Hello,

We equip civil protection and forestry crews, and integrators who build our vehicles into their own systems. Beyond the last road these people still carry everything by hand. We need a battery-electric tracked unmanned ground vehicle that takes a load there and can then stand watch. We expect to sell 200 a year.

It carries 500 kg, usually one 800 x 1,200 mm pallet, on a deck no higher than 800 mm. The crew must be able to unload from the front and from both sides without tools. Integrators want to take the deck off with hand tools and fit their own equipment. To suit our trailers, keep it within 1,600 mm long, 1,550 mm wide and 550 kg empty.

On forest tracks it should reach 15 km/h empty and 8 km/h loaded, turn on the spot, and climb a 25 per cent grade loaded and 25 degrees empty. It has to pass over 130 mm stones between its tracks. Loaded, the mean ground pressure must stay under 30 kPa.

People work around it. A stop, given at the vehicle or by radio, must bring it to rest within 5 m on the flat without tipping it, and it must stay put on those slopes without power. If it fails in the field, we must be able to tow it away.

The system voltage is 48 V. One charge should give 72 hours of standing watch at 110 W, or 30 km of driving empty, and a recharge should take no more than 3 hours. It must see all round by day and ahead at night, and know its heading while standing still. It lives in rain and mud and gets hosed down, so IP65.

You have your own fabrication, machining and assembly shops, we understand, with the usual suppliers of castings, forgings, extrusions, pressings, mouldings, composites, printed parts, electronics and surface treatment.

Please send us a proposal.

Regards

## Design

**A high load on a short track**

I size everything for 1,000 kg: 500 kg of load and about as much vehicle. A 25 per cent grade is 14 degrees. The pull there is 2.4 kN, plus 0.8 kN of rolling drag at 8 per cent. For shocks I take 3 g.

The pallet lies crosswise. The tracks already make the vehicle 1,250 mm wide, so a 1,300 mm deck costs little width, and its 1,050 mm length leaves room behind for masts and a rear wall with the controls. Inside the railings there is 1,240 x 990 mm.

A sprocket that doubles as the rear ground wheel would give a long footprint. Its axle would sit 206 mm up (151 mm of sprocket, 55 mm of track), and a 190 mm motor in line with it would hang down to 111 mm, below the 130 mm stones. So I raise the sprocket to 375 mm and run the track in a triangle. The belly can then lie at 200 mm.

The price is ground contact of only 665 mm. With 310 mm tracks the mean pressure is 9,810 N / (2 x 0.31 x 0.665 m²) = 24 kPa. Tracks of 250 mm would give 29.5 kPa, with nothing in hand.

The short footprint also governs tipping. I estimate the loaded mass centre at 743 mm up and 15 mm ahead of the deck's middle. Rearward it tips over the rear idler at 315/743 = 0.42 g. Forward it leaves the front bogie pivots at 275/743 = 0.37 g. Loaded, the controller therefore holds slope and acceleration together under 0.3 g, which allows 16 degrees. Empty, the vehicle tips only at 38 degrees, and may climb 30.

**Stopping without throwing the load**

Each drive has a spring-applied brake of 32 N m, or 480 N m at the sprocket. Both together pull 6.0 kN, enough to park 1,000 kg on 30 degrees. Slammed shut they would stop it at 0.6 g and tip it. So a stop first has the inverters ramp down at 0.06 g, or as much more as it takes to stand within 2 s, and a safety relay then closes the brakes. A capacitor buffer holds them open meanwhile. If the packs drop out, a chopper takes the motors' current until the busbars fall under 38 V and the brakes close. On the flat the ground's drag of 0.08 g outdoes so gentle a ramp, and the motors would feed nothing back. The inverters then brake just enough to hold the busbars over 38 V down to a crawl.

For towing, a locking T-handle in the rear wall opens each brake through a Bowden cable. A switch on the brake lever bars driving until it is home.

**Two drives back to back**

One motor with steering brakes cannot turn the vehicle on the spot, so each track gets its own. At 15:1 and 90 per cent, 28 N m rated and 45 N m peak become 380 and 600 N m at the sprocket. The hardest case is turning loaded on the grade: 1.6 kN per track for the climb and 1.2 kN for scrubbing (friction 0.7), at a 160 mm pitch radius, is about 450 N m. That is peak work, not continuous. At 15 km/h the motor turns 3,720 rpm of its 4,400.

Gearbox, motor, brake and encoder take 244 mm a side, and the tub is 504 mm wide inside, so they fit in line with 16 mm between them.

The sprocket's middle stands 210 mm outside the tub wall. Hung on the gearbox, it would load the output bearing with the whole track pull. Instead a splined 42CrMo4 shaft runs in two taper roller bearings in its own housing. Its 37 mm necks see 60 MPa of shear at peak torque. The housing is sand cast in ductile iron and turned all over; from solid, most of a 210 mm bar would end as chips.

A 19 mm aluminium doubler on the tub side carries both the housing and the track frame, so the track's pull closes within one plate. Welding distorts the tub, so each doubler starts at 20 mm, and its face, dowel holes and axle bore are cut afterwards in one set-up.

**Running gear**

Each side has four road wheel stations on two rocking bogies, and a rear idler on the ground: ten stations, 1 kN each on average. Rigid stations would put far more on the one that meets a stone. The bogies rock 12 degrees, on rubber springs. Their beams are milled aluminium.

A rigid tensioner would stretch the track's cords when a stone is drawn in. Mine pushes the rear idler through disc springs preloaded to 7.5 kN, with 12 mm of recoil. A spanner reaches the screw from the side.

The wheels come in numbers that pay for moulds, 3,200 road wheels and 1,600 idler wheels a year. They are glass-filled nylon over turned aluminium inserts. At 200 vehicles a year nearly everything else is cut, folded, sawn, turned or milled: the tub from 6 and 8 mm 5052 sheet, welded; the covers from 3 mm; the track frames from S355.

**A deck that lifts off**

The deck is 30 x 30 x 2.5 mm S355 tube under 12 mm plywood. Its rear bearer lies nearer the load's centre and takes two thirds of it. On outer posts alone it would span 1,190 mm and see 222 MPa at rest, or 665 MPa at 3 g. Inner legs cut the middle span to 570 mm and the stress to about 153 MPa at 3 g. The legs only rest on rubber pads, so four M10 screws, reached beside the floor, free the whole deck. Front and side railings fold down on hinges once their toggle latches are open.

**Power, sensors and cables**

Two packs of 51.2 V and 100 Ah give 10.24 kWh. A sealed tub rules out fans, so the inverters sit against its side walls, and the motors pass their heat through soft pads to saddles on the belly.

The rear masts carry two satellite antennas 1,004 mm apart, which give the heading at rest. Small cameras look out of each cheek, skirt and mast and the rear wall; day, stereo and thermal cameras look ahead.

Pack leads cross the bulkhead in a comb. Other cables run along the tub's sides, so a pack lifts straight out through its hatch. The mast, side cover and nose leads pass the tub wall in keyed, sealed sockets.

**Order of building**

Weld, machine and coat the tub. Lower each drive in from above, screw it to the wall, and fit the axle from outside. Then come sprockets, electronics and packs, the track frames with their wheels, and the tracks. Nose, skirts, lids, masts and deck follow. For service the deck comes off first, then the two lids.

**Against the email**

- Length about 1,435 mm from track to towing eyes, width 1,384 mm over the handles, deck at 722 mm: met.
- Mass: my sum by assemblies, with 44 kg for each pack, is some 517 kg, and I specify 520. Under 550; to be weighed. Loaded that makes 1,020 kg, 2 per cent over what I size for, which the margins cover.
- Payload and pallet: met by calculation, with 153 MPa at 3 g against 355 in the rear bearer, and room for 1,200 x 800 mm. Deck removal: met, by four M10 screws; their posts take other equipment. Unloading without tools: met, but a lowered railing stands about 27 mm above the floor at the deck's edge, so cargo has to be lifted over it and cannot be slid off.
- Ground clearance: met, 152 mm at the side plates' keels, 200 mm at the belly. Ground pressure: met, 24 kPa as a mean.
- Speed: met; the controller allows 10 km/h loaded. Turning on the spot: met by calculation, 450 of 600 N m.
- Grades: met, 16 degrees loaded and 30 empty. Heat is the limit: 8 kW lasts some ten minutes by my estimate, so long climbs are to be tested.
- Stopping: on the flat 2.8 m from 10 km/h loaded, met, and 4.2 m from 15 km/h empty, which leaves the radio stop 0.2 s to react; to be tested. If it takes longer, the empty stop's 2 s must be cut. From 10 km/h a stop takes 0.14 g. Going forward down the full grade, that would make 0.39 g loaded, over the 0.37, and the vehicle would nod onto its raised front idlers and come back. That is the price of the short footprint, but people work around it. So the controller holds a loaded vehicle to 4 km/h down more than 9 degrees, and from there 0.06 g is enough: 0.25 + 0.06 = 0.31 g. At 9 degrees and 10 km/h it is 0.16 + 0.14 = 0.30 g. A crest taken at 10 km/h stays a weak spot: with 0.05 g to brake on the full grade, slowing to 4 km/h takes 3.4 s, and a stop in that time can still make it nod. That stays open: before release, ramp and relay must allow a loaded stop more time. Over 3 s it would make 0.25 + 0.09 = 0.34 g, and 4.2 m on the flat. On the 16 degrees that the controller allows, a stop makes 0.29 + 0.06 = 0.35 g, close to the limit, and the mass centre is an estimate. That must be measured before release, and loaded descents be cut to the 14 degrees asked for, since past a crest even a 3 s stop from 10 km/h would make 0.29 + 0.09 = 0.38 g on 16 degrees. The vehicle still needs trials there and over crests with a real pallet, and on the flat with the packs cut off. Empty, a stop from 15 km/h down 30 degrees would make 0.58 + 0.21 = 0.79 g, and at 38 degrees, or 0.78 g, it tips. So the controller holds the empty vehicle to 4 km/h down more than 15 degrees, which leaves 0.58 + 0.06 = 0.64 g; to be tested too.
- Holding without power: met by calculation, 6.0 kN of brake against 2.4 kN loaded and 2.2 kN empty. Towing: met, rearwards, by two M16 eyes rated 700 kg each, for a pull of 3.2 kN on the grade; a seized gearbox would still lock its track. Once the skirt is off and the sprocket disc unscrewed, the disc turns free on its hub. Its 70.3 mm bore would slide off over a 64 mm hub washer, so the washer is 73 mm, which still lets a socket onto the disc's screws.
- Watch: 110 W x 72 h = 7.9 kWh. Packs of 80 Ah would hold 8.19, with no reserve for cold or ageing. The units' rated powers add up to 114 W before the converter's losses, so the computer has to idle; to be tested. That would be too tight, so the packs have 100 Ah each: 7.9 kWh / 0.8 for cold and ageing is 9.9 of their 10.2 kWh; the 0.8 is a guess, to be tested in the cold. At 114 W it would take 10.3, so the 72 hours aren't shown: the idling computer and the converter's loss must first be worked out to fit in 110 W. Between brake levers and power tray there is no room for larger cases, so it takes dense cells, 5.1 kWh in each pack's 21.7 litres, which the maker must confirm before we release the vehicle for building.
- Range: at an estimated 3 kW, 3.4 hours or 51 km at 15 km/h; to be tested.
- Charging: 200 Ah at 80 A, all that the socket is rated for, is 2.5 hours before the current tapers; to be tested. The packs' maker must show that the taper fits in the last half hour, and the charger isn't in the model yet.
- Sight, heading and IP65: to be tested. The isolator, the release handles and the satellite and rod antennas still need an IP rating.

design.py (build123d, millimetres) builds the pieces and their assembly, and ends with product, the parts list, where each made piece names the folder of its shop programs. Its other words: bodies: what moves as one, the first standing still; joins: how the copies of a body hold; joints: a tree, each at 0 in the pose drawn; stops: copies that meet at the end of a range; couples: gears, screws, belts and cables; followers: pushed along until they touch; rolls: how it runs on the floor; cables: drawn only; order: each copy with the way it comes from, and how far; show: about six seconds of the product at work; along: threaded on before the wire is fixed; bends: pressed aside as the other moves; carries: the load of its use; yearly: how many are made in a year; spec: the ratings, loads, sizes and flows of such a product; drives: what moves each axis; tools: tool points with their payload. Part 1 of 5:

FILE: design.py
"""Tracked electric cargo robot. x across, y rearward (it drives toward -y), z up; the origin lies on the ground under the middle of the deck."""
import math

from build123d import *


# Covers
SKIRT_X = 655
COVER_T, COVER_R = 3, 4  # sheet and inside bend radius
EDGE_BREAK = 0.3  # on the cut edges of covers, masts and the tub's outer sheets
HULL_TOP = 622
CHEEK_Y, CHEEK_Z = -475, 545  # outer end of the wing's upper crease
WING_Y, WING_TOP, WING_BOTTOM = -562, 483, 390  # outer end of its bumper facet
SWEEP, DROP = 66, 125  # the nose lies this much further forward and lower
NOSE_X = 292
NOSE_Y, NOSE_CREASE = CHEEK_Y - SWEEP, CHEEK_Z - DROP
BUMPER_Y, BUMPER_TOP, BUMPER_BOTTOM = WING_Y - SWEEP, WING_TOP - DROP, WING_BOTTOM - DROP
SKIRT_SHOULDER_Y, SKIRT_REAR_Y, SKIRT_REAR_TOP, SKIRT_REAR_BOTTOM = 168, 502, 517, 371
SKIRT_HEM_Y, SKIRT_HEM_Z = (-328, -86), 251
SKIRT_FLANGE, SKIRT_FLANGE_Y = 33, -456
SKIRT_SCREW_X, SKIRT_SCREW_Y = 635, (-440, 155)
SKIRT_SIDE_SCREW, SKIRT_SLEEVE = (380, 457), (14, 12)  # y, z; the sleeve under its head: diameter, length
HEM_HOLE, HEM_IN, HEM_PAIR = 4, 11, 40  # small holes along the skirt's edges; those of the rear edge stand in pairs
HEM_ROWS = ((25, 43, 2), (22, 57, 5), (65, 83, 3), (20, 174, 4))  # first, pitch and count along each edge, from the front
SKIRT_CAMERA = (-400, 578)  # y, z
CHEEK_CAMERA = (339, 570)  # x, z
CAMERA_HOLE, REAR_CAMERA_HOLE, CAMERA_SCREW, CAMERA_FLANGE = 24, 22.5, 15, (56, 34)  # its two screws lie on a diagonal
WING_SCREW = (636, 437)  # x, z
BRACKET_LEG, BRACKET_H, BRACKET_Z = 30, 50, 582
NOSE_UPPER_SCREW = (272, 519)  # x, z
NOSE_LOWER_SCREWS = ((272, 309), (214, 282))
NOSE_TOP_SCREW = (238, -518)  # x, y
NOSE_FLANGE_Y, VISOR_X, VISOR_Y, VISOR_LIP = -503, 276, -572, 16
PANEL_W, PANEL_H, PANEL_Z = 468, 190, 520
PANEL_SCREW_PITCH = (448, 168)
PANEL_LENSES = ((-59, 502), (59, 502), (0, 567))  # x, z
PANEL_LENS_D = 22
PANEL_WINDOW, PANEL_WINDOW_SIZE = (100, 560), (63, 34)
PANEL_SLOT, PANEL_SLOT_SIZE = (-144, 521), (3.5, 118)
LIGHT_Z, LIGHT_X, LIGHT_OUTER_H, LIGHT_INNER_H = 316, 148, 43, 29
FENDER_BEND_Y, FENDER_INNER_BOTTOM = 196, 300
FENDER_SCREW, FENDER_SLEEVE, FENDER_HOLE = (644, 448), (14, 20), (8, 22)  # x, z; it stands out behind the skirt on a sleeve; thread, depth

# Tub
TUB_X, SIDE_T, TUB_T = 260, 8, 6
TUB_IN = TUB_X - SIDE_T
FRAME_TOP = HULL_TOP - 2 * COVER_T
ROOF_TOP = FRAME_TOP + TUB_T
BELLY_Z, BELLY_Y, KEEL_Z = 200, (-180, 520), 152
FLOOR_FRONT_Z, FLOOR_REAR_Z = 270, 270
FRONT_WALL_Y, SENSOR_PLATE_Y, TAIL_Y = -360, -480, 700  # rear faces; the sensor plate's front face
BUMPER_BAR_T, BUMPER_BAR_Z = 8, (268, 348)
CROSS_Y, CROSS_W, CROSS_H, CROSS_WALL, CROSS_X = (-328, 165), 60, (40, 60), 5, 647
ARM_W, ARM_H, ARM_WALL, ARM_Z, TAB_T, HEAVY_R = 40, 120, 5, 440, 8, 6  # HEAVY_R: corner of the heavy tubes
SKIRT_TAB_T = 16
ARM_END = SKIRT_X - COVER_T - SKIRT_TAB_T
ARM_Y = SKIRT_REAR_Y - COVER_T - ARM_W / 2
HATCH_Y, HATCH, HATCH_R, LID, LID_R = (-80, 420), (444, 420), 12, (510, 486), 16
RIM_W, RIM_T, GASKET_W, GASKET_T = 20, 8, 12, 12  # the lid seats on the rim, and squeezes the foam by a third
LID_SCREWS = [(i * (LID[0] - RIM_W) / 6, j * (LID[1] - RIM_W) / 6) for i in (-3, -1, 1, 3) for j in (-3, -1, 1, 3) if 3 in (abs(i), abs(j))]
NOSE_DRAIN, NOSE_DRAIN_X, NOSE_DRAIN_Y = (50, 10), (-215, 0, 215), FRONT_WALL_Y - TUB_T - 12  # at the toe of the front wall's weld
SEAT, SEAT_PITCH = 120, 84  # a track frame bears on two such squares, with four screws in each
DOUBLER_T, DOUBLER_R, DOUBLER_TAIL, SKIM = 19, 120, 190, 1  # it runs on to the bulkhead; SKIM is faced off doublers and flanges after welding
DOWEL_D, DOWEL_L, DOWEL_OUT, DOWEL_DEPTH, DOWEL_HOLE, DOWEL_SLOT = 10, 24, 45, 13, 10.2, 4  # ISO 2338; the rear one has DOWEL_SLOT of play toward the front one
SADDLE_X, SADDLE, SADDLE_GAP, SADDLE_SQUEEZE = (94, 138), (140, 20), 3.5, 0.3  # the soft pad, 5 thick, fills any gap from 2.5 to 4.5
CABLE_WAY, COMB, COMB_SCREWS = (340, 46), (360, 68, 6), ((-150, 498), (150, 498))
FEED_X, FEED_Z, SIGNAL_Z, FEED_HOLE = 226, 393, 495, 45  # cables pass the bulkhead here, beside the packs
TOW_X, TOW_Z, TOW_BOSS_D, TOW_BOSS_T, TOW_SHANK = 170, 315, 80, 32, 27  # eye bolt DIN 580 M16
REAR_FITTINGS = {"stop": (120, 560), "isolator": (-120, 555), "socket": (120, 420), "vent": (0, 420), "camera": (0, 570),
                 "antenna": (200, 560), "right release": (-205, 450), "left release": (205, 450)}  # x, z
FLANGE_PITCH, FLANGE_GASKET_T, SQUEEZE = 48, 0.8, 0.2  # isolator and charge socket; flat gaskets as fitted, and the share that they have given
MAST_SOCKET, NOSE_SOCKETS, CHEEK_SOCKET, GROMMET_D = (578, 560), ((-40, 520), (40, 520)), (-430, 574), 22
PANEL_SOCKET_BACK, PANEL_PLUG_END = 9, 44  # from the wall's outer face
LEAD_PAIR, LEAD_SQUARE = 3, 2.6  # two or four leads of one plug, from its middle
SENSOR_HUB = ((0, 395), (130, 50, 30))

# Running gear
TRACK_X, TRACK_W, TRACK_PITCH, TRACK_LINKS = 470, 310, 72, 33
CARCASS, TREAD, CORD = 25, 30, 9  # the cords lie CORD under the inner face
LUG_X, LUG_W, LUG_H = 50, 26, 22
WHEEL_R, IDLER_R, WHEEL_W, WHEEL_HUB_X = 60, 75, 36, 65
WHEEL_WALL, WHEEL_WEB, WHEEL_HOLE_D, INSERT_D, INSERT_BAND = 4, 3, 18, 56, (59, 12)
WHEEL_RIBS, WHEEL_RIB, WHEEL_FILLET = 6, (2.8, 2.2), WHEEL_WEB / 2  # count; thickness at root and tip; in every corner of hub, rim, web and ribs
WHEEL_MIDDLE = WHEEL_HUB_X + WHEEL_W / 2
WHEEL_Z = TREAD + CARCASS + WHEEL_R
BOGIE_Y, BOGIE_ARM, BOGIE_ROCK = (-290, 10), 75, 12
FRONT_IDLER, REAR_IDLER = (-510, 145), (300, TREAD + CARCASS + IDLER_R)
SPROCKET, TEETH, TOOTH_D, TOOTH_L, DISC_T = (-185, 375), 14, 25, 126, 12
SPROCKET_R = round(TEETH * TRACK_PITCH / math.tau - CORD, 1)
TOOTH_R = SPROCKET_R - TOOTH_D / 2
FRAME_GAP, FRAME_T, FRAME_FLANGE_T, DRIVER_HOLE = 57, 6, 11, 20
FRAME_TUBES, FRAME_TUBE, FRAME_TUBE_WALL = ((-370, 225), (50, 296)), 60, 4  # y, z
FLANGE_W, FLANGE_BITE = 136, 157  # across the line of the two tubes; the radius that lets it pass the sprocket as the frame goes on
BEAM_W, BOSS_R, BEAM_WAIST, SPRING_Y, SPRING_D = 52, 30, 21, 34, 25
WEB_Z = round(WHEEL_Z + BOGIE_ARM * math.sin(math.radians(BOGIE_ROCK)) + BOSS_R, 1)  # the beam's end stops on the web
WEB_Y = (-410, 100)
STUB_D, SEAT_D, BEARING_W, SHOULDER_D = 20, 47, 20.6, 41  # sealed double-row bearings 3204
CLIP_GROOVE, CLIP_T, WHEEL_WASHER = (49.5, 1.85), 1.75, (8.4, 26, 3)  # circlip DIN 472 47 x 1.75
BORE_FIT, SHAFT_FIT, AXLE_FIT, STUB_PLAY = 0.03, 0.015, 0.05, 0.015  # interference of bearing bores N7 and bushes, of bearing seats m5, of wheel axles; play of their stubs, g6
AXLE_D, COLLAR_D, COLLAR_L, AXLE_HOLE = 28, 32, 5, (8, 24)  # thread, depth
PIVOT_D, BUSH_D, BUSH_FLANGE, PIN_HEAD, KEEPER_R = 25, 28, 1.5, (50, 5), 19
IDLER_ANGLE, IDLER_BOLTS, IDLER_W = 30, (48, 80), FRAME_GAP - 0.4
# Tensioner, rearward from the rear idler's axle along a line that halves the track's two runs
SLIDE_ANGLE, TENSION_RANGE = 20, (-45, 15)
TONGUE, TONGUE_H, SLIDE_WINDOW, SLIDE_WINDOW_H, SLIDE_WINDOW_R = (-110, -18), 44, (-80, -21), 26, 11
STOP_LUG, STOP_SCREW, STOP_HOLE = (-80, -48), (-95, -38), (8, 22)  # thread, depth
FORK_ROOT, FORK_TIP, FORK_LOW = TONGUE[0] + TENSION_RANGE[0] - 2, 5, -64
FORK_R = 8  # the slot runs on past the tongues' travel, into corners this round
STRAP, STRAP_T, STRAP_LEVELS = (FORK_ROOT, -10), 8, (BOSS_R + 3, FORK_LOW + 6)  # its ends; the undersides of the one over and the one under the slide block
DISC_SPRING, DISC_SPRINGS, STACK_L = (25.4, 50, 3), 20, 72  # DIN 2093 A 50, 82 long when free: 7.5 kN as fitted, 12 of travel left
GUIDE_D, GUIDE_BORE, GUIDE_FLANGE, ABUTMENT_T, ABUTMENT_H = 25, 20.5, (52, 5), 15, 60
GUIDE_X = FORK_ROOT - 18  # ahead of the M20 nut
ABUTMENT_X = GUIDE_X - GUIDE_FLANGE[1] - STACK_L
SPANNER_WINDOW, SPANNER_WINDOW_AT = (24, 72), (ABUTMENT_X - ABUTMENT_T - 14, -3)

# Track drive, along the axle from the tub's outer face
RATIO = 15
DRIVE_D, DRIVE_PCD, SPIGOT_D, SPIGOT_L = 200, 170, 120, 12
AXLE_BORE, AXLE_PLAY = 125, 0.2  # in the doubler; the housing's spigot passes through it, and centres the gearbox
HOUSING_D, HOUSING_FLANGE, BARREL_D, HOUSING_L = 210, (DOUBLER_T, DOUBLER_T + 16), 114, 160  # the flange's two faces
TAPER_BORE, TAPER_OD, TAPER_T, CUP_Z = 45, 85, 20.75, (22, 152)  # bearings 30209
CAP_D, CAP_T, CAP_PCD, SHIM_T, SEAL_D, SEAL_OD, SEAL_W = 128, 12, 100, 0.5, 60, 80, 10  # CAP_T: with the shim
CAP_BORE, CONE_SPACER, SHAFT_COLLAR, SHAFT_HOLE = 74, (46, 55), 52, (16, 42)
INNER_SEAL_OD, INNER_SEAL_W, INNER_SEAL_Z = 72, 8, 10  # it runs on the collar
MUD_RING = (139.7, 4, 42)  # tube, wall, length
CONE_Z = (CUP_Z[0] + 1.75, CUP_Z[1] - 1.75)  # the cones' small faces
DISC_Z = TRACK_X - TUB_X - DISC_T / 2
HUB_FLANGE, HUB_PCD, HUB_PILOT, HUB_END = 14, 100, 70, 222
SPLINE_D, SPLINE_M, SPLINE_TEETH, SPLINE_ANGLE, SPLINE_SHIFT, SPLINE_PLAY = 42, 1.25, 32, 20, 0.6, 0.1  # involute spline JIS D 2001, 42 x 32 x 1.25
SPLINE_TIP, SPLINE_BORE = SPLINE_D - 0.2 * SPLINE_M, SPLINE_D - 2 * SPLINE_M
SPLINE_ROOT = SPLINE_M * (SPLINE_TEETH + 2 * SPLINE_SHIFT - 2.5)  # as deep as the hob cuts
GEAR_SPLINE, HUB_SPLINE = (-62, -18), (177, HUB_END - 1)
NECK_D, NECK_L, NECK_R = 37, 15, 2  # the hob runs out here
NECK_Z = (GEAR_SPLINE[1], HUB_SPLINE[0] - NECK_L)
GEARBOX_L, MOTOR_D, MOTOR_L, BRAKE_L, EAR_R, EAR_T = 90, 190, 84, 55, 112, 12
MOTOR_Z = -SIDE_T - GEARBOX_L
BRAKE_Z = MOTOR_Z - MOTOR_L
BRAKE_PCD, ENCODER_PCD = 132, 56
RELEASE_R, RELEASE_ANGLE, RELEASE_Z, RELEASE_SWING, RELEASE_PULL = 123, 30, BRAKE_Z - 28, 8, 17  # the brake's hand lever, and the stroke of its cable
RELEASE_BACK = 46  # the cable's handle reaches this far into the tub
BOWDEN_BEND = 50  # the least radius that the cable's sheath and wire take
SWITCH_R, SWITCH_W, SWITCH_GAP, SWITCH_LEAD_Z = (86, 108), 14, 1, BRAKE_Z - BRAKE_L + 10  # the switch that senses the lever at rest

# Deck and railings
DECK_W, DECK_L, DECK_Z, TUBE, TUBE_WALL, TUBE_R = 1300, 1050, 680, 30, 2.5, 4
DECK_TOP, FLOOR_T, FLOOR_W = DECK_Z + TUBE, 12, 1160  # straps go round the side tubes, beside the floor
JOIST_Y, FLOOR_SCREW_X, DRAIN_D, DRAIN_END = sum(CROSS_Y) / 2, (-480, -160, 160, 480), 6, 90
LEG_X, LEG_D, LEG_PAD_T = 285, 30, 2.5  # inner legs and stringers; the pad as fitted
POST_X, POST_D, POST_FLANGE = 595, 50, 70
RAIL_Z, RAIL_TOP = 724, 880
SIDE_RAIL_L = DECK_L - 2 * TUBE - 4
LATCH_DROP = 2  # under the top tube's middle
LATCH_Z = RAIL_TOP - TUBE / 2 - LATCH_DROP
REAR_SHOULDER, REAR_TOP, REAR_BARS = 922, 1014, (775, 868)
HINGE_Z, HINGE_OUT, HINGE_W, HINGE_PITCH, FOLD = (DECK_TOP + RAIL_Z) / 2, 8, 48, 28, 110
FRONT_FITTINGS, SIDE_FITTINGS = (530, 390, 388), (240, 380, 322)  # hinge, handle and buffer, from the middle
HANDLE_PITCH, HANDLE_OUT, HANDLE_T = 176, 42, 14
BUFFER_L, BUFFER_H, BUFFER_T, BUFFER_PITCH = 96, 22, 12, 68
STOP_PLATE_PITCH = 32
LATCH_REACH, CATCH_HOLES, CATCH_PITCH, LATCH_HOLES, LATCH_PIVOT, BAIL_PIVOT = 29.5, 11, 18, (-13, -44), 10, (-8, 7.4)  # toggle latch 90
LATCH_OPEN, BAIL_OPEN, BAIL_WIRE = 130, 150, 3.5
BAIL_TIP = LATCH_REACH + BAIL_WIRE / 2
LATCH_Y = (DECK_L - TUBE) / 2 - CATCH_HOLES - LATCH_REACH

# Masts
MAST_X, MAST_W, MAST_Y, MAST_COLUMN, MAST_HEAD = 502, 110, 538, 85, 176
MAST_FOOT, MAST_CHIN, MAST_TOP, SPACER_D = 380, 850, 1008, 25
MAST_SCREWS = [(x, ARM_Z + z) for x in (-32, 32) for z in (-38, 38)]
MAST_EYE_Z, MAST_EYE, DOME_Y = 930, (38, 62), 60
ANTENNA_X, ANTENNA_Y, ANTENNA_L, ANTENNA_LEAN, LOOP_HOLE = 34, 130, 365, 15, 12
MAST_BAR, MAST_BAR_Z, MAST_BAR_PITCH = (12, 20), (ARM_Z, MAST_TOP - 18), 60
MAST_DOUBLER, MAST_DOUBLER_Z = (92, 140, 8), 455
SCANNER_Y, SCANNER_PITCH = -448, 36

# Electrics
PACK, PACK_Y, PACK_SCREWS, PACK_BAR = (380, 190, 300), (28, 310), (204, 60), (30, 20)
PACK_Z = BELLY_Z + TUB_T + PACK_BAR[1]
PACK_PORTS, PORT_Z = (-140, 0, 140), PACK[2] + 19  # plus, data, minus
LANE_Z = PACK_Z + PORT_Z  # the packs' own leads cross the bulkhead at this height
BRAKE_X = TUB_X + BRAKE_Z - BRAKE_L + 10
LANES = {"plus": (PACK_PORTS[0], 13), "data": (PACK_PORTS[1], 5), "minus": (PACK_PORTS[2], 13)}  # x, diameter
WALL_LANE_X, WALL_LANES = (234, 243), {"release switch": 19, "brake": 12, "nose": 3.5, "stop": -5, "release": -12.5}  # the others run along the sides: behind and ahead of the bulkhead; above SIGNAL_Z
STOP_DELAY, STOP_RAMP = 2, 0.06  # seconds; g, steeper only as far as it takes to stand within that time
LINK_VOLTS = (38, 60)  # on the busbars: under the first the brakes close, over the second the chopper takes the motors' current
INVERTER, INVERTER_AT, INVERTER_PITCH, THERMAL_PAD_T = (200, 106, 55), (-190, 550), (170, 76), 0.4  # the pad as fitted
TRAY_Y, TRAY_L, TRAY_T, LEDGE_Z = 520, 204, 4, 295
TRAY_SCREWS, PILLARS, PILLAR_L, MOUNT_H = (204, 70), (172, 88), 150, 20
MOUNT_STUD = 18
POWER_Z = LEDGE_Z + TRAY_T
SHELF_Z = POWER_Z + PILLAR_L + MOUNT_H + TRAY_T
# x, y on the tray, and length, width, height of the case
POWER_UNITS = {"Main fuse": ((-95, -65), (96, 36, 34)), "Contactor": ((-95, 34), (60, 60, 72)), "Auxiliary fuses": ((-165, 18), (30, 76, 30)), "Converter": ((118, 0), (66, 140, 42))}
SHELF_UNITS = {"Computer": ((-92, 0), (104, 150, 58)), "Radio": ((35, 62), (92, 62, 32)), "Ethernet switch": ((140, -32), (44, 80, 34)), "Satellite receiver": ((130, 50), (36, 44, 20))}
WALL_UNITS = {"Safety relay": ((0, 490), (90, 60, 36)), "Supply buffer": ((0, 345), (130, 70, 38)), "Brake chopper": ((-197, 362), (72, 130, 60))}  # x, z inside the rear wall
BUSBAR_X, BUSBAR, BUSBAR_FEET, BUSBAR_STUDS, INSULATOR_H = (-5, 45), (25, 160, 8), 68, (-42, -14, 14, 42), 25
BOARD_PLUGS = {"right brake": (-46, -41), "light": (-23, -41), "drive bus": (0, -41), "left brake": (23, -41),
               "computer": (-46, 41), "contactor": (-23, 41), "pilot": (0, 41), "stop": (23, 41), "supply": (46, 41), "link": (19, 10)}
# Keyed sockets of the boxed units: the face that each stands on, its place in the unit, and its cable's diameter
SOCKET_L = 6
SOCKETS = {
    "Main fuse": {"in": ("-x", (-48, 6, 17), 13), "out": ("+z", (30, 0, 34), 13)},
    "Contactor": {"in": ("+y", (-15, 30, 51), 13), "tap": ("+z", (-8, 12, 72), 9), "out": ("+x", (30, 8, 41), 13), "coil": ("+z", (18, 15, 72), 4), "mirror": ("+y", (18, 30, 51), 4)},
    "Auxiliary fuses": {"in": ("+z", (0, 22, 30), 9), "charge": ("+z", (0, -22, 30), 9), "converter": ("+y", (8, 38, 9), 5)},
    "Converter": {"plus": ("+y", (-8, 70, 9), 5), "minus": ("-y", (-18, -70, 11), 5), "computer": ("+y", (-24, 70, 22), 5), "radio": ("+y", (8, 70, 22), 5), "board": ("+y", (23, 70, 12), 7), "switch": ("-y", (22, -70, 20), 4)},
    "Computer": {"power": ("+y", (32, 75, 14), 5), "switch": ("+x", (52, -42, 28), 6), "board": ("+x", (52, -1, 39), 4), "receiver": ("+x", (52, 20, 39), 4), "rear camera": ("+y", (10, 75, 36), 4), "mast camera": ("-x", (-52, 56, 30), 4)},
    "Radio": {"power": ("+y", (25, 31, 16), 5), "switch": ("+z", (35, -7, 32), 6), "outer antenna": ("+z", (-32, -6, 32), 3), "inner antenna": ("+z", (-16, -2, 32), 3)},
    "Ethernet switch": {"power": ("-y", (0, -40, 13), 4), "hub": ("+z", (0, -22, 34), 8), "computer": ("-x", (-22, -10, 28), 6), "radio": ("+z", (10, 22, 34), 6), "mast camera": ("+x", (22, 22, 20), 4)},
    "Satellite receiver": {"computer": ("+z", (-6, -14, 20), 4), "right dome": ("+z", (11, 10, 20), 3), "left dome": ("+x", (18, -4, 10), 3)},
    "Sensor hub": {"switch": ("+z", (40, 8, 30), 8), "Stereo camera": ("+y", (0, 25, 15), 5), "Day camera": ("+y", (-16, 25, 15), 5), "Scanner": ("+y", (16, 25, 15), 5), "Thermal camera": ("+y", (58, 25, 15), 5), "Status light": ("+y", (-58, 25, 15), 4),
                   **{f"{hand} {cover}": (face, (x, 0, z), 4) for hand, face, x in (("right", "-x", -65), ("left", "+x", 65)) for cover, z in (("skirt", 9), ("wing", 21))}},
    "Safety relay": {"button": ("+y", (30, 30, 20), 6), "board": ("+z", (22, 10, 36), 6), "supply": ("-y", (10, -30, 20), 4), "mirror": ("-y", (-25, -30, 20), 4),
                     "right inverter": ("-x", (-45, 0, 9), 4), "left inverter": ("+x", (45, 0, 9), 4), "antenna": ("+x", (45, -12, 24), 3),
                     "right release": ("-x", (-45, 11, 9), 4), "left release": ("+x", (45, 11, 9), 4)},
    "Brake chopper": {"plus": ("+x", (36, 8, 46), 9), "minus": ("+x", (36, 24, 46), 9), "link": ("+y", (26, 65, 40), 5)},
    "Supply buffer": {"in": ("+x", (65, -24, 22), 7), "out": ("+x", (65, 12, 22), 7), "relay": ("+y", (10, 35, 20), 4)},
    "Inverter": {"plus": ("+x", (97, 25, 23), 13), "minus": ("+x", (97, -25, 23), 13), "stop": ("+x", (97, 0, 44), 4), **{f"phase {k}": ("+z", (5 + 24 * k, 0, 55), 13) for k in (-1, 0, 1)},
                 "winding": ("+z", (55, 0, 55), 4), "encoder": ("+z", (-45, 0, 55), 5), "bus in": ("+z", (80, 0, 55), 5), "bus link": ("+z", (-70, 0, 55), 5)},
}
BOARD, BOARD_AT, BOARD_PITCH, BOARD_LIFT = (130, 100, 1.6), (42, -42), (120, 90), 8

UP = (Align.CENTER, Align.CENTER, Align.MIN)
DOWN = (Align.CENTER, Align.CENTER, Align.MAX)
SIDES = (-1, 1)
CLEAR = {3: 3.4, 4: 4.5, 5: 5.5, 6: 6.6, 8: 9, 10: 11, 12: 13.5, 16: 17.5}  # clearance holes
SINK, ACCESS = {4: 9, 5: 11.2}, {6: 13, 10: 20}  # countersinks; holes that let a cap screw through
RIVET_NUTS = {4: (6.1, 9, 9, 4.5), 5: (7.1, 10, 10.5, 6), 8: (11.1, 14, 16, 8.5)}  # hole, countersink, length once set, thread
PITCH = {3: 0.5, 4: 0.7, 5: 0.8, 6: 1, 8: 1.25, 10: 1.5, 12: 1.75, 16: 2, 20: 2.5}


def facing(point, way, x=None):
    """A place whose z points along way."""
    return Plane(point, x_dir=x, z_dir=way).location


def lengthwise(x, y=0, z=0):
    """A place for what is drawn in side view: its x runs rearward, its y up."""
    return facing((x, y, z), (1, 0, 0), (0, 1, 0))


def crosswise(y, x=0, z=0):
    """A place for what is drawn in front view: its thickness runs forward from y."""
    return facing((x, y, z), (0, -1, 0), (1, 0, 0))


def grid(dx, dy, at=(0, 0)):
    return [(at[0] + i * dx / 2, at[1] + j * dy / 2) for i in SIDES for j in SIDES]


def circle_of(diameter, count, start=0):
    return [(diameter / 2 * math.cos(a), diameter / 2 * math.sin(a)) for a in (math.radians(start + 360 * k / count) for k in range(count))]


def diagonal(at=(0, 0)):
    """The two screws of a small camera, seen from outside."""
    return [(at[0] - CAMERA_SCREW, at[1] + CAMERA_SCREW), (at[0] + CAMERA_SCREW, at[1] - CAMERA_SCREW)]


def pierce(diameter, points):
    """Holes in the sketch at hand."""
    with Locations(*points):
        Circle(diameter / 2, mode=Mode.SUBTRACT)


def bore(diameter, depth, places, sink=0):
    """Holes in the part at hand, from each place down its z; sink: the diameter of a 90 degree countersink."""
    with Locations(*places):
        Cylinder(diameter / 2, depth, align=DOWN, mode=Mode.SUBTRACT)
        if sink:
            Cone(diameter / 2, sink / 2, (sink - diameter) / 2, align=DOWN, mode=Mode.SUBTRACT)


def nut_seats(thread, wall, places):
    """Holes for countersunk rivet nuts, where a wall is too thin for a thread."""
    bore(RIVET_NUTS[thread][0], wall, places, sink=RIVET_NUTS[thread][1])


def drill(diameter, depth, places):
    """Blind holes that end in the drill's point."""
    bore(diameter, depth, places)
    with Locations(*[place * Pos(0, 0, -depth) for place in places]):
        Cone(0, diameter / 2, diameter / 2 * math.tan(math.radians(20)), align=DOWN, mode=Mode.SUBTRACT)


def on(place, points, z=0):
    return [place * Pos(x, y, z) for x, y in points]


def turned(*corners):
    """A body of revolution about z through (diameter, z) corners."""
    return Solid.revolve(Face(Wire.make_polygon([(d / 2, 0, z) for d, z in corners])), 360, Axis.Z)


def folded(facets, outward, thickness=COVER_T, radius=COVER_R):
    """Bent sheet whose outside runs through a chain of facets; each shares one edge line with the one before. outward: the first one's outside."""
    loops = [[Vector(p) for p in facet] for facet in facets]
    normal = lambda loop: sum((a.cross(b) for a, b in zip(loop, loop[1:] + loop[:1])), Vector()).normalized()
    if normal(loops[0]).dot(Vector(outward)) < 0:
        loops[0].reverse()

    def shared(a, b):
        for i in range(len(a)):
            way = (a[i] - a[i - 1]).normalized()
            for j in range(len(b)):
                low, high = sorted((p - a[i - 1]).dot(way) for p in (b[j - 1], b[j]))
                if all((p - a[i]).cross(way).length < 0.01 for p in (b[j - 1], b[j])) and min(high, (a[i] - a[i - 1]).length) - max(low, 0) > 1:
                    return i, j, way

    folds = []
    for a, b in zip(loops, loops[1:]):
        i, j, way = shared(a, b)
        if (b[j] - b[j - 1]).dot(way) > 0:
            b.reverse()
        folds.append((a, b, *shared(a, b)))
    bends = []
    for a, b, i, j, way in folds:
        up, angle = normal(a), normal(a).get_angle(normal(b))
        convex = up.cross(normal(b)).dot(way) > 0
        setback = (radius + thickness * convex) * math.tan(math.radians(angle / 2))
        for loop, k, inward in ((a, i, up.cross(way)), (b, j, way.cross(normal(b)))):
            for corner, neighbour in ((k - 1, k - 2), (k, (k + 1) % len(loop))):
                slide = loop[neighbour] - loop[corner]
                loop[corner] += slide * (setback / slide.dot(inward))
        start, end = max(a[i - 1].dot(way), b[j].dot(way)), min(a[i].dot(way), b[j - 1].dot(way))
        for loop, k, limit in ((a, i - 1, start), (b, j, start), (a, i, end), (b, j - 1, end)):
            if abs(limit - loop[k].dot(way)) < 2 * (radius + thickness):
                loop[k] += way * (limit - loop[k].dot(way))
        p, q = (a[i] + way * (limit - a[i].dot(way)) for limit in (start, end))
        axis = Axis(p - up * (radius + thickness), way) if convex else Axis(p + up * radius, -way)
        bends.append(Solid.revolve(Face(Wire.make_polygon([p, q, q - up * thickness, p - up * thickness])), angle, axis))
    plates = [Solid.extrude(Face(Wire.make_polygon(loop)), -normal(loop) * thickness) for loop in loops]
    return plates[0].fuse(*bends, *plates[1:]).clean()


def break_edges(sheet, size, thickness=COVER_T, holes=()):
    """Both sides of the outline and openings of the sheet piece at hand; holes: the diameters of the round ones that no screw fills. Size 0 leaves it as the laser cuts it."""
    rims = [(face, face.edges()) for face in sheet.faces()]

    def square(edge):
        one, *other = [face.normal_at(edge @ 0.5) for face, rim in rims if any(edge.is_same(e) for e in rim)]
        return any(abs(one.dot(normal)) < 0.5 for normal in other)

    if size:
        edges = [edge for edge in sheet.edges() if (round(2 * edge.radius, 2) in holes if edge.is_closed else abs(edge.length - thickness) > 0.01)]
        chamfer([edge for edge in edges if square(edge)], size)


def strip(profile, x0, x1):
    """The facets of a strip from x0 to x1 along a (y, z) profile."""
    return [[(x0, *a), (x1, *a), (x1, *b), (x0, *b)] for a, b in zip(profile, profile[1:])]


def box_tube(length, start=0, end=0, w=TUBE, h=TUBE, wall=TUBE_WALL, r=TUBE_R):
    """Box section along x, length on its axis; a mitre lengthens the +y side."""
    a, b = (math.tan(math.radians(m)) * w for m in (start, end))
    with BuildPart() as tube:
        with BuildSketch(Plane.YZ):
            RectangleRounded(w, h, r)
            RectangleRounded(w - 2 * wall, h - 2 * wall, r - wall, mode=Mode.SUBTRACT)
        extrude(amount=length / 2 + w, both=True)
        with BuildSketch():
            Polygon((-length / 2 + a, -w), (length / 2 - b, -w), (length / 2 + b, w), (-length / 2 - a, w), align=None)
        extrude(amount=h, both=True, mode=Mode.INTERSECT)
    return tube.part


def wall_at(xs, face, across=0, w=TUBE, h=TUBE):
    """Places on one wall of a box section: face is "+y", "-y", "+z" or "-z"."""
    s = 1 if face[0] == "+" else -1
    return [facing((x, s * w / 2, across), (0, s, 0)) if face[1] == "y" else facing((x, across, s * h / 2), (0, 0, s)) for x in xs]


def pairs(middle, pitch):
    """Both holes of a fitting and of its mirror twin."""
    return [s * middle + k * pitch / 2 for s in SIDES for k in SIDES]


def floor_z(y):
    """Height of the belly's underside ahead of its front crease."""
    return BELLY_Z + (FLOOR_FRONT_Z - BELLY_Z) * (BELLY_Y[0] - y) / (BELLY_Y[0] - BAR_BACK)


BAR_BACK = BUMPER_Y + COVER_T + BUMPER_BAR_T
WING_RUN = SKIRT_X - COVER_T - NOSE_X


def wing_point(side, x, y, z):
    """A point of a wing's outer end, carried along the creases to x."""
    f = (SKIRT_X - COVER_T - x) / WING_RUN
    return (side * x, y - SWEEP * f, z - DROP * f)


def on_wing(side, x, y, z):
    """A place on one of a wing's upright facets, whose outer end lies at y."""
    return facing((*wing_point(side, x, y, 0)[:2], z), (side * SWEEP, -WING_RUN, 0), (WING_RUN, side * SWEEP, 0))


def on_skirt(side, y, z):
    return facing((side * SKIRT_X, y, z), (side, 0, 0), (0, side, 0))


def on_tail(x, z):
    return facing((x, TAIL_Y, z), (0, 1, 0), (-1, 0, 0))


# ---- Tub

DRIVE_SCREWS = circle_of(DRIVE_PCD, 2)  # hold the drive without its axle; their heads clock the housing
HOUSING_SCREWS = circle_of(DRIVE_PCD, 8, 22.5)
FRAME_BOLTS = [p for at in FRAME_TUBES for p in grid(SEAT_PITCH, SEAT_PITCH, at)]  # y, z
KEEL_BOLTS = [p for p in FRAME_BOLTS if p[1] < BELLY_Z]  # these lie under the floor, and go right through, laid in sealant
FRAME_SCREWS = [p for p in FRAME_BOLTS if p not in KEEL_BOLTS]
SEAT_MIDDLE, SEAT_SPAN = [sum(v) / 2 for v in zip(*FRAME_TUBES)], math.dist(*FRAME_TUBES)
SEAT_ANGLE = math.degrees(math.asin((FRAME_TUBES[1][1] - FRAME_TUBES[0][1]) / SEAT_SPAN))
SEAT_LINE, DOWEL_PITCH = Pos(*SEAT_MIDDLE) * Rot(0, 0, SEAT_ANGLE), round(SEAT_SPAN + 2 * DOWEL_OUT)
DOWELS = [tuple((SEAT_LINE * Pos(s * DOWEL_PITCH / 2, 0)).position)[:2] for s in SIDES]


def drive_holes():
    """For the screws of axle housing and gearbox, in the side view at hand."""
    for d, points in ((10, HOUSING_SCREWS), (8, DRIVE_SCREWS)):
        pierce(CLEAR[d], [(SPROCKET[0] + y, SPROCKET[1] + z) for y, z in points])


def make_tub_side(edge=EDGE_BREAK):
    bar, face = BAR_BACK, NOSE_Y + COVER_T
    outline = [(face, FRAME_TOP), (face, NOSE_CREASE - 8), (bar, BUMPER_BAR_Z[1]), (bar, BUMPER_BAR_Z[0]), (bar + 14, KEEL_Z + 40), (FRONT_IDLER[0], KEEL_Z),
               (BOGIE_Y[0], KEEL_Z), (BELLY_Y[0], BELLY_Z - 15), (BELLY_Y[1], BELLY_Z - 15), (TAIL_Y, FLOOR_REAR_Z - 8), (TAIL_Y, FRAME_TOP)]
    with BuildPart() as side:
        with BuildSketch():
            Polygon(*outline, align=None)
            for y, high in zip(CROSS_Y, CROSS_H):  # notches for the cross members
                with Locations((y, FRAME_TOP)):
                    Rectangle(CROSS_W + 0.6, 2 * high, mode=Mode.SUBTRACT)
            pierce(AXLE_BORE + 2, [SPROCKET])  # the doubler's bore locates the axle
            drive_holes()
            pierce(CLEAR[12], KEEL_BOLTS)
            pierce(CLEAR[6], grid(*INVERTER_PITCH, INVERTER_AT))
            pierce(20, [MAST_SOCKET, CHEEK_SOCKET])  # M20 x 1.5
        extrude(amount=SIDE_T)
        break_edges(side, edge, SIDE_T)
    return side.part


def make_tub_floor(edge=EDGE_BREAK):
    profile = [(BAR_BACK, FLOOR_FRONT_Z), (BELLY_Y[0], BELLY_Z), (BELLY_Y[1], BELLY_Z), (TAIL_Y - TUB_T, FLOOR_REAR_Z)]
    slope = Plane((0, NOSE_DRAIN_Y, floor_z(NOSE_DRAIN_Y)), x_dir=(1, 0, 0), z_dir=(0, FLOOR_FRONT_Z - BELLY_Z, BELLY_Y[0] - BAR_BACK))
    with BuildPart() as floor:
        add(folded(strip(profile, -TUB_IN, TUB_IN), (0, 0, -1), TUB_T, 2 * TUB_T))
        with BuildSketch(slope), Locations(*[(x, 0) for x in NOSE_DRAIN_X]):  # the nose bay drains here
            SlotOverall(*NOSE_DRAIN)
        extrude(amount=TUB_T, mode=Mode.SUBTRACT)
        break_edges(floor, edge, TUB_T)
    return floor.part


def make_front_wall():
    low = round(floor_z(FRONT_WALL_Y - TUB_T) + TUB_T + 0.1, 1)
    with BuildPart() as wall:
        with BuildSketch():
            with Locations((0, (low + FRAME_TOP) / 2)):
                Rectangle(2 * TUB_IN, FRAME_TOP - low)
            pierce(20, NOSE_SOCKETS)  # M20 x 1.5
            pierce(4, unit_feet(*SENSOR_HUB))
        extrude(amount=TUB_T)
    return wall.part


BULKHEAD_Y, BULKHEAD_TOP = CROSS_Y[1] + TUB_T / 2, FRAME_TOP - CROSS_H[1]


def make_bulkhead():  # takes the rear track tubes' moment across the tub
    low, high = BELLY_Z + TUB_T, BULKHEAD_TOP
    with BuildPart() as wall:
        with BuildSketch():
            with Locations((0, (low + high) / 2)):
                Rectangle(2 * TUB_IN, high - low)
            with Locations((0, high)):
                RectangleRounded(CABLE_WAY[0], 2 * CABLE_WAY[1], 15, mode=Mode.SUBTRACT)
            pierce(5, COMB_SCREWS)
            pierce(FEED_HOLE, [(s * FEED_X, z) for s in SIDES for z in (FEED_Z, SIGNAL_Z)])
        extrude(amount=TUB_T)
    return wall.part


def make_cable_comb():  # carries the cables through the bulkhead
    top = BULKHEAD_TOP - 0.5
    with BuildPart() as comb:
        with BuildSketch():
            with Locations((0, top - COMB[1] / 2)):
                RectangleRounded(*COMB[:2], 5)
            for x, d in LANES.values():
                with Locations((x, top)):
                    SlotCenterToCenter(2 * (top - LANE_Z), d, rotation=90, mode=Mode.SUBTRACT)
            pierce(CLEAR[5], COMB_SCREWS)
        extrude(amount=COMB[2])
    return comb.part


def make_rear_wall(edge=EDGE_BREAK):
    low = FLOOR_REAR_Z - 2
    with BuildPart() as wall:
        with BuildSketch():
            with Locations((0, (low + FRAME_TOP) / 2)):
                Rectangle(2 * TUB_IN, FRAME_TOP - low)
            pierce(22.3, [REAR_FITTINGS["stop"]])  # for a 22 mm button
            pierce(26, [REAR_FITTINGS["isolator"]])
            pierce(48, [REAR_FITTINGS["socket"]])
            pierce(4, grid(FLANGE_PITCH, FLANGE_PITCH, REAR_FITTINGS["socket"]))
            pierce(CLEAR[5], grid(FLANGE_PITCH, FLANGE_PITCH, REAR_FITTINGS["isolator"]))
            pierce(12, [REAR_FITTINGS["vent"]])  # M12 x 1.5
            pierce(16, [REAR_FITTINGS[name] for name in ("antenna", "right release", "left release")])  # M16 x 1.5
            pierce(4, [p for unit in WALL_UNITS.values() for p in unit_feet(*unit)])
            x, z = REAR_FITTINGS["camera"]
            pierce(REAR_CAMERA_HOLE, [(x, z)])
            pierce(CLEAR[4], [(x - u, z + v) for u, v in diagonal()])
        extrude(amount=TUB_T)
        break_edges(wall, edge, TUB_T)
    return wall.part


def make_tub_roof(edge=EDGE_BREAK):
    front = NOSE_Y + COVER_T + COVER_R + 1
    with BuildPart() as roof:
        with BuildSketch():
            with Locations((0, (front + TAIL_Y) / 2)):
                Rectangle(2 * TUB_X, TAIL_Y - front)
            with Locations(*[(0, y) for y in HATCH_Y]):  # service hatches
                RectangleRounded(*HATCH, HATCH_R, mode=Mode.SUBTRACT)
            pierce(CLEAR[4], grid(SCANNER_PITCH, SCANNER_PITCH, (0, SCANNER_Y)))
            pierce(20, [(0, SCANNER_Y)])
        extrude(amount=TUB_T)
        nut_seats(8, TUB_T, [Pos(s * NOSE_TOP_SCREW[0], NOSE_TOP_SCREW[1], TUB_T) for s in SIDES])
        break_edges(roof, edge, TUB_T)
    return roof.part


def make_hatch_rim():  # keeps the lid's screws outside the seal
    with BuildPart() as rim:
        with BuildSketch():
            RectangleRounded(*LID, LID_R)
            RectangleRounded(*(v - 2 * RIM_W for v in LID), HATCH_R + GASKET_W + 1, mode=Mode.SUBTRACT)
            pierce(6, LID_SCREWS)
        extrude(amount=RIM_T)
    return rim.part


def cross_member(high, takes_skirt):
    size = dict(w=CROSS_W, h=high)
    posts = [s * POST_X for s in SIDES]
    with BuildPart() as member:
        add(box_tube(2 * CROSS_X, wall=CROSS_WALL, r=HEAVY_R, **size))
        bore(CLEAR[10], CROSS_WALL, wall_at(posts, "+z", **size))
        bore(ACCESS[10], CROSS_WALL, wall_at(posts, "-z", **size))  # the post's screw goes in here
        if takes_skirt:
            nut_seats(8, CROSS_WALL, wall_at([s * SKIRT_SCREW_X for s in SIDES], "+z", SKIRT_SCREW_Y[1] - CROSS_Y[1], **size))
    return member.part


def make_front_cross_member():
    return cross_member(CROSS_H[0], False)


def make_rear_cross_member():
    return cross_member(CROSS_H[1], True)


ARM_SCREWS = [(MAST_X + x, z) for x, z in MAST_SCREWS]


def rear_arm(side):
    size, middle = dict(w=ARM_W, h=ARM_H), (TUB_X + ARM_END) / 2
    with BuildPart() as arm:
        add(box_tube(ARM_END - TUB_X, wall=ARM_WALL, r=HEAVY_R, **size))
        for x, z in ARM_SCREWS:
            nut_seats(8, ARM_WALL, wall_at([side * (x - middle)], "+y", z - ARM_Z, **size))
    return arm.part


def make_right_rear_arm():
    return rear_arm(-1)


def make_left_rear_arm():
    return rear_arm(1)


def make_skirt_tab():  # closes the rear arm, and takes a screw of the skirt and one of the fender
    y, z = SKIRT_SIDE_SCREW
    front, rear = ARM_Y - ARM_W / 2, ARM_Y + ARM_W / 2
    with BuildPart() as tab:
        with BuildSketch():
            Polygon((rear, ARM_Z - ARM_H / 2), (rear, ARM_Z + ARM_H / 2), (front, ARM_Z + ARM_H / 2), (y - 18, z + 18), (y - 18, z - 18), (front, ARM_Z - ARM_H / 2), align=None)
            pierce(8, [(y, z)])
        extrude(amount=SKIRT_TAB_T)
        drill(*FENDER_HOLE, [facing((rear, FENDER_SCREW[1], SKIRT_TAB_T / 2), (1, 0, 0))])
    return tab.part


def make_nose_tab():
    with BuildPart() as tab:
        with BuildSketch():
            with Locations((14.5, 0)):
                Rectangle(29, 60)
            pierce(8, [(NOSE_UPPER_SCREW[0] - TUB_X, 0)])
        extrude(amount=TAB_T)
    return tab.part


def make_bumper_bar():  # carries nose and wings
    y, (low, high) = BUMPER_Y + COVER_T, BUMPER_BAR_Z
    knee = NOSE_X - COVER_T * math.tan(math.atan(SWEEP / WING_RUN) / 2)
    run = SKIRT_X - COVER_T - 3 - knee
    arms = [[(s * knee, y, low), (s * (knee + run), y + run * SWEEP / WING_RUN, WING_SCREW[1] - 16), (s * (knee + run), y + run * SWEEP / WING_RUN, WING_SCREW[1] + 22), (s * knee, y, high)] for s in SIDES]
    front = facing((0, y, 0), (0, -1, 0), (1, 0, 0))
    with BuildPart() as bar:
        add(folded([arms[0], [(-knee, y, low), (knee, y, low), (knee, y, high), (-knee, y, high)], arms[1]], (0, -1, 0), BUMPER_BAR_T, 14))
        with BuildSketch(Plane(front)):
            with Locations((0, LIGHT_Z)):
                RectangleRounded(2 * LIGHT_X + 6, LIGHT_OUTER_H + 5, 4)
        extrude(amount=-BUMPER_BAR_T, mode=Mode.SUBTRACT)
        bore(8, BUMPER_BAR_T, on(front, [(s * x, z) for s in SIDES for x, z in NOSE_LOWER_SCREWS]))
        bore(6, BUMPER_BAR_T, on(front, [(s * (LIGHT_X + 22), LIGHT_Z) for s in SIDES]))
        bore(8, BUMPER_BAR_T, [on_wing(s, WING_SCREW[0], WING_Y, WING_SCREW[1]) * Pos(0, 0, -COVER_T) for s in SIDES])
    return bar.part


# Cameras behind the panel: x, z, then width and height of the case; screws above and below or to both sides
FRONT_CAMERAS = {"Stereo camera": ((0, PANEL_LENSES[0][1]), (150, 34), (0, 50)), "Day camera": (PANEL_LENSES[2], (36, 36), (54, 0)), "Thermal camera": (PANEL_WINDOW, (70, 42), (88, 0)), "Status light": (PANEL_SLOT, (14, 122), (34, 0))}


def camera_feet(name):
    (x, z), _, (dx, dz) = FRONT_CAMERAS[name]
    return [(x + s * dx / 2, z + s * dz / 2) for s in SIDES]


def make_sensor_plate():
    with BuildPart() as plate:
        with BuildSketch():
            with Locations((0, PANEL_Z)):
                Rectangle(2 * TUB_IN, 160)
            pierce(4, [p for name in FRONT_CAMERAS for p in camera_feet(name)])
            pierce(12, [at for at, _, _ in FRONT_CAMERAS.values()])  # their cables
        extrude(amount=TUB_T)
    return plate.part


def side_doubler(side):
    """One plate carries the axle housing and both seats of the track frame, so that the track's pull closes in it. It is bolted on through the drive's holes, and welded tight all round."""
    (front_y, front_z), (_, rear_z), half, low = *FRAME_TUBES, SEAT / 2 + 5, BELLY_Z - 5
    with BuildPart() as plate:
        with BuildSketch() as outline:
            Polygon((front_y - half, front_z - half), (front_y + half, front_z - half), (BELLY_Y[0], low), (DOUBLER_TAIL, low), (DOUBLER_TAIL, rear_z + half),
                    (SPROCKET[0] + DOUBLER_R / 2, SPROCKET[1] + DOUBLER_R), (SPROCKET[0] - DOUBLER_R / 2, SPROCKET[1] + DOUBLER_R), (front_y - half, front_z + half), align=None)
            fillet(outline.vertices(), 12)
            pierce(AXLE_BORE, [SPROCKET])
            drive_holes()
            pierce(12, FRAME_SCREWS)
            pierce(CLEAR[12], KEEL_BOLTS)
        extrude(amount=DOUBLER_T)
        drill(DOWEL_D - 0.2, DOWEL_DEPTH + 1, on(Location(), DOWELS, DOUBLER_T))
        bore(DOWEL_D, DOWEL_DEPTH, on(Location(), DOWELS, DOUBLER_T))
        if side < 0:
            mirror(about=Plane.YZ, mode=Mode.REPLACE)
    return plate.part


def make_right_side_doubler():
    return side_doubler(-1)


def make_left_side_doubler():
    return side_doubler(1)


def make_motor_saddle():
    """Leads the motor's heat into the belly, and carries none of its weight. It is welded in against a mandrel that lies in both axle bores."""
    (y, z), half = SPROCKET, SADDLE[0] / 2
    rise = TUB_T * math.hypot(1, floor_z(BELLY_Y[0] - 1) - BELLY_Z)  # the sloping floor's thickness, upright
    with BuildPart() as saddle:
        with BuildSketch():
            Polygon((y - half, floor_z(y - half) + rise), (BELLY_Y[0], BELLY_Z + rise), (BELLY_Y[0], BELLY_Z + TUB_T), (y + half, BELLY_Z + TUB_T), (y + half, z - MOTOR_D / 4), (y - half, z - MOTOR_D / 4), align=None)
            pierce(MOTOR_D + 2 * SADDLE_GAP, [SPROCKET])
            pierce(16, [(BELLY_Y[0], BELLY_Z + TUB_T)])  # clears the floor's crease
        extrude(amount=SADDLE[1])
    return saddle.part


def make_tow_boss():
    with BuildPart() as boss:
        Cylinder(TOW_BOSS_D / 2, TOW_BOSS_T, align=UP)
        chamfer(boss.edges().filter_by(GeomType.CIRCLE).sort_by(Axis.Z)[-1], 1)
        Hole(16 / 2)
    return boss.part


def make_battery_bar():
    with BuildPart() as bar:
        Box(PACK_BAR[0], PACK[1] - 10, PACK_BAR[1], align=UP)
        bore(8, PACK_BAR[1], [Pos(0, s * PACK_SCREWS[1], PACK_BAR[1]) for s in SIDES])
    return bar.part


def make_tray_ledge():
    with BuildPart() as ledge:
        with BuildSketch():
            with Locations(((TUB_IN - TRAY_SCREWS[0] - 14) / 2, 0)):
                Rectangle(TUB_IN - TRAY_SCREWS[0] + 14, 2 * TRAY_SCREWS[1] + 24)
            pierce(6, [(0, s * TRAY_SCREWS[1]) for s in SIDES])
        extrude(amount=-SIDE_T)
    return ledge.part


# ---- Covers

def make_lid(edge=EDGE_BREAK):
    with BuildPart() as lid:
        with BuildSketch():
            RectangleRounded(*LID, LID_R)
            pierce(CLEAR[6], LID_SCREWS)
        extrude(amount=COVER_T)
        break_edges(lid, edge)
    return lid.part


def make_lid_gasket():  # closed-cell EPDM
    with BuildPart() as gasket:
        with BuildSketch():
            RectangleRounded(*(v + 2 * GASKET_W for v in HATCH), HATCH_R + GASKET_W)
            RectangleRounded(*HATCH, HATCH_R, mode=Mode.SUBTRACT)
        extrude(amount=GASKET_T)
    return gasket.part

def hem_holes():
    corners = [Vector(*p) for p in ((WING_Y, WING_TOP), (WING_Y, WING_BOTTOM), *((y, SKIRT_HEM_Z) for y in SKIRT_HEM_Y), (SKIRT_REAR_Y, SKIRT_REAR_BOTTOM))]
    for a, b, (first, pitch, count) in zip(corners, corners[1:], HEM_ROWS):
        way = (b - a).normalized()
        for along in (first + k * pitch + twin for k in range(count) for twin in ((0, HEM_PAIR) if b is corners[-1] else (0,))):
            yield tuple(a + way * along + Vector(-way.Y, way.X) * HEM_IN)[:2]


def skirt(side, edge):
    x, relief = side * SKIRT_X, HULL_TOP - COVER_R - 2 * COVER_T
    outline = [(CHEEK_Y, HULL_TOP - 0.5), (CHEEK_Y, CHEEK_Z), (WING_Y, WING_TOP), (WING_Y, WING_BOTTOM), (SKIRT_HEM_Y[0], SKIRT_HEM_Z), (SKIRT_HEM_Y[1], SKIRT_HEM_Z),
               (SKIRT_REAR_Y, SKIRT_REAR_BOTTOM), (SKIRT_REAR_Y, SKIRT_REAR_TOP), (SKIRT_SHOULDER_Y + 4, HULL_TOP - 1), (SKIRT_SHOULDER_Y + 4, relief), (SKIRT_SHOULDER_Y, relief), (SKIRT_SHOULDER_Y, HULL_TOP),
               (SKIRT_FLANGE_Y, HULL_TOP), (SKIRT_FLANGE_Y, relief), (SKIRT_FLANGE_Y - 4, relief), (SKIRT_FLANGE_Y - 4, HULL_TOP - 0.5)]
    flange = strip([(SKIRT_FLANGE_Y, HULL_TOP), (SKIRT_SHOULDER_Y, HULL_TOP)], x, x - side * SKIRT_FLANGE)
    camera = on_skirt(side, *SKIRT_CAMERA)
    with BuildPart() as sheet:
        add(folded([[(x, y, z) for y, z in outline], *flange], (side, 0, 0)))
        bore(CLEAR[8], COVER_T, [Pos(side * SKIRT_SCREW_X, y, HULL_TOP) for y in SKIRT_SCREW_Y] + [on_skirt(side, *SKIRT_SIDE_SCREW)])
        bore(CAMERA_HOLE, COVER_T, [camera])
        bore(CLEAR[4], COVER_T, on(camera, diagonal()))
        bore(HEM_HOLE, COVER_T, [on_skirt(side, y, z) for y, z in hem_holes()])
        break_edges(sheet, edge, holes=(HEM_HOLE, CAMERA_HOLE))
    return sheet.part


def make_right_skirt(edge=EDGE_BREAK):
    return skirt(-1, edge)


def make_left_skirt(edge=EDGE_BREAK):
    return skirt(1, edge)


def wing(side, edge):
    ends = (NOSE_X + 1.5, SKIRT_X - COVER_T - 0.6)
    creases = [[wing_point(side, x, y, z) for x in ends] for y, z in ((CHEEK_Y, CHEEK_Z), (WING_Y, WING_TOP), (WING_Y, WING_BOTTOM))]
    lines = [[(x, y, HULL_TOP - 0.5) for x, y, _ in creases[0]], *creases]
    camera = on_wing(side, CHEEK_CAMERA[0], CHEEK_Y, CHEEK_CAMERA[1])
    with BuildPart() as sheet:
        add(folded([[*a, *b[::-1]] for a, b in zip(lines, lines[1:])], (0, -1, 0)))
        bore(CLEAR[8], COVER_T, [on_wing(side, WING_SCREW[0], WING_Y, WING_SCREW[1])])
        bore(CAMERA_HOLE, COVER_T, [camera])
        bore(CLEAR[4], COVER_T, on(camera, diagonal()))
        break_edges(sheet, edge, holes=(CAMERA_HOLE,))
    return sheet.part


def make_right_wing(edge=EDGE_BREAK):
    return wing(-1, edge)


def make_left_wing(edge=EDGE_BREAK):
    return wing(1, edge)


def make_wing_bracket():  # welded into the corner of skirt and wing
    a = math.atan(SWEEP / WING_RUN)
    corners = [(0, BRACKET_LEG), (0, 0), (-BRACKET_LEG * math.cos(a), -BRACKET_LEG * math.sin(a))]
    with BuildPart() as bracket:
        add(folded([[(*p, -BRACKET_H / 2), (*q, -BRACKET_H / 2), (*q, BRACKET_H / 2), (*p, BRACKET_H / 2)] for p, q in zip(corners, corners[1:])], (1, 0, 0)))
    return bracket.part


def fender(side, edge):
    inner, outer, top = TUB_X + 1, SKIRT_X - COVER_T - 0.5, FRAME_TOP + COVER_T
    front = [(x, wing_point(1, x, CHEEK_Y, 0)[1] + COVER_T + 2, top) for x in (inner + 40, CROSS_X)]
    flat = [(inner, front[0][1], top), *front, (CROSS_X, FENDER_BEND_Y, top), (inner, FENDER_BEND_Y, top)]
    slope = strip([(FENDER_BEND_Y, top), (SKIRT_REAR_Y, SKIRT_REAR_TOP - 4)], inner, CROSS_X)
    back = [(x, SKIRT_REAR_Y, z) for x, z in ((inner, SKIRT_REAR_TOP - 4), (CROSS_X, SKIRT_REAR_TOP - 4), (outer, ARM_Z + ARM_H / 4), (outer, SKIRT_REAR_BOTTOM), (inner, FENDER_INNER_BOTTOM))]
    with BuildPart() as sheet:
        add(folded([flat, *slope, back], (0, 0, 1)))
        bore(CLEAR[10], COVER_T, [Pos(POST_X, y, top) for y in CROSS_Y])
        bore(CLEAR[8], COVER_T, [Pos(SKIRT_SCREW_X, y, top) for y in SKIRT_SCREW_Y])
        bore(CLEAR[8], COVER_T, [facing((x, SKIRT_REAR_Y, z), (0, 1, 0)) for x, z in (*ARM_SCREWS, FENDER_SCREW)])
        break_edges(sheet, edge)
        if side < 0:
            mirror(about=Plane.YZ, mode=Mode.REPLACE)
    return sheet.part


def make_right_fender(edge=EDGE_BREAK):
    return fender(-1, edge)


def make_left_fender(edge=EDGE_BREAK):
    return fender(1, edge)


NOSE_TOP = ROOF_TOP + COVER_T
NOSE_FACE, BUMPER_FACE = crosswise(NOSE_Y), crosswise(BUMPER_Y)


def make_nose(edge=EDGE_BREAK):
    profile = [(NOSE_FLANGE_Y, NOSE_TOP), (NOSE_Y, NOSE_TOP), (NOSE_Y, NOSE_CREASE), (BUMPER_Y, BUMPER_TOP), (BUMPER_Y, BUMPER_BOTTOM)]
    with BuildPart() as nose:
        add(folded(strip(profile, -NOSE_X + 1, NOSE_X - 1), (0, 0, 1)))
        with BuildSketch(Plane(NOSE_FACE)):  # behind the camera panel
            with Locations((0, PANEL_Z)):
                RectangleRounded(400, 140, 10)
        with BuildSketch(Plane(BUMPER_FACE)):  # the lamp's two openings
            Polygon((2, LIGHT_Z - LIGHT_INNER_H / 2), (LIGHT_X, LIGHT_Z - LIGHT_OUTER_H / 2), (LIGHT_X, LIGHT_Z + LIGHT_OUTER_H / 2), (2, LIGHT_Z + LIGHT_INNER_H / 2), align=None)
            Polygon((-2, LIGHT_Z + LIGHT_INNER_H / 2), (-LIGHT_X, LIGHT_Z + LIGHT_OUTER_H / 2), (-LIGHT_X, LIGHT_Z - LIGHT_OUTER_H / 2), (-2, LIGHT_Z - LIGHT_INNER_H / 2), align=None)
        extrude(amount=-COVER_T, mode=Mode.SUBTRACT)
        bore(6.4, COVER_T, on(NOSE_FACE, grid(*PANEL_SCREW_PITCH, (0, PANEL_Z))))  # M5 clinch nuts
        bore(CLEAR[8], COVER_T, on(NOSE_FACE, [(s * NOSE_UPPER_SCREW[0], NOSE_UPPER_SCREW[1]) for s in SIDES]))
        bore(CLEAR[8], COVER_T, on(BUMPER_FACE, [(s * x, z) for s in SIDES for x, z in NOSE_LOWER_SCREWS]))
        bore(CLEAR[8], COVER_T, [Pos(s * NOSE_TOP_SCREW[0], NOSE_TOP_SCREW[1], NOSE_TOP) for s in SIDES])
        break_edges(nose, edge)
    return nose.part


def make_visor(edge=EDGE_BREAK):
    top = NOSE_TOP + COVER_T
    with BuildPart() as visor:
        add(folded(strip([(NOSE_FLANGE_Y, top), (VISOR_Y, top), (VISOR_Y, top - VISOR_LIP)], -VISOR_X, VISOR_X), (0, 0, 1)))
        bore(CLEAR[8], COVER_T, [Pos(s * NOSE_TOP_SCREW[0], NOSE_TOP_SCREW[1], top) for s in SIDES])
        break_edges(visor, edge)
    return visor.part


def make_camera_panel(edge=EDGE_BREAK):
    with BuildPart() as panel:
        with BuildSketch():
            with Locations((0, PANEL_Z)):
                RectangleRounded(PANEL_W, PANEL_H, 4)
            pierce(PANEL_LENS_D, PANEL_LENSES)
            pierce(CLEAR[5], grid(*PANEL_SCREW_PITCH, (0, PANEL_Z)))
            with Locations(PANEL_WINDOW):
                RectangleRounded(*PANEL_WINDOW_SIZE, 2, mode=Mode.SUBTRACT)
            with Locations(PANEL_SLOT):
                SlotOverall(PANEL_SLOT_SIZE[1], PANEL_SLOT_SIZE[0], rotation=90, mode=Mode.SUBTRACT)
        extrude(amount=COVER_T)
        break_edges(panel, edge, holes=(PANEL_LENS_D,))
    return panel.part
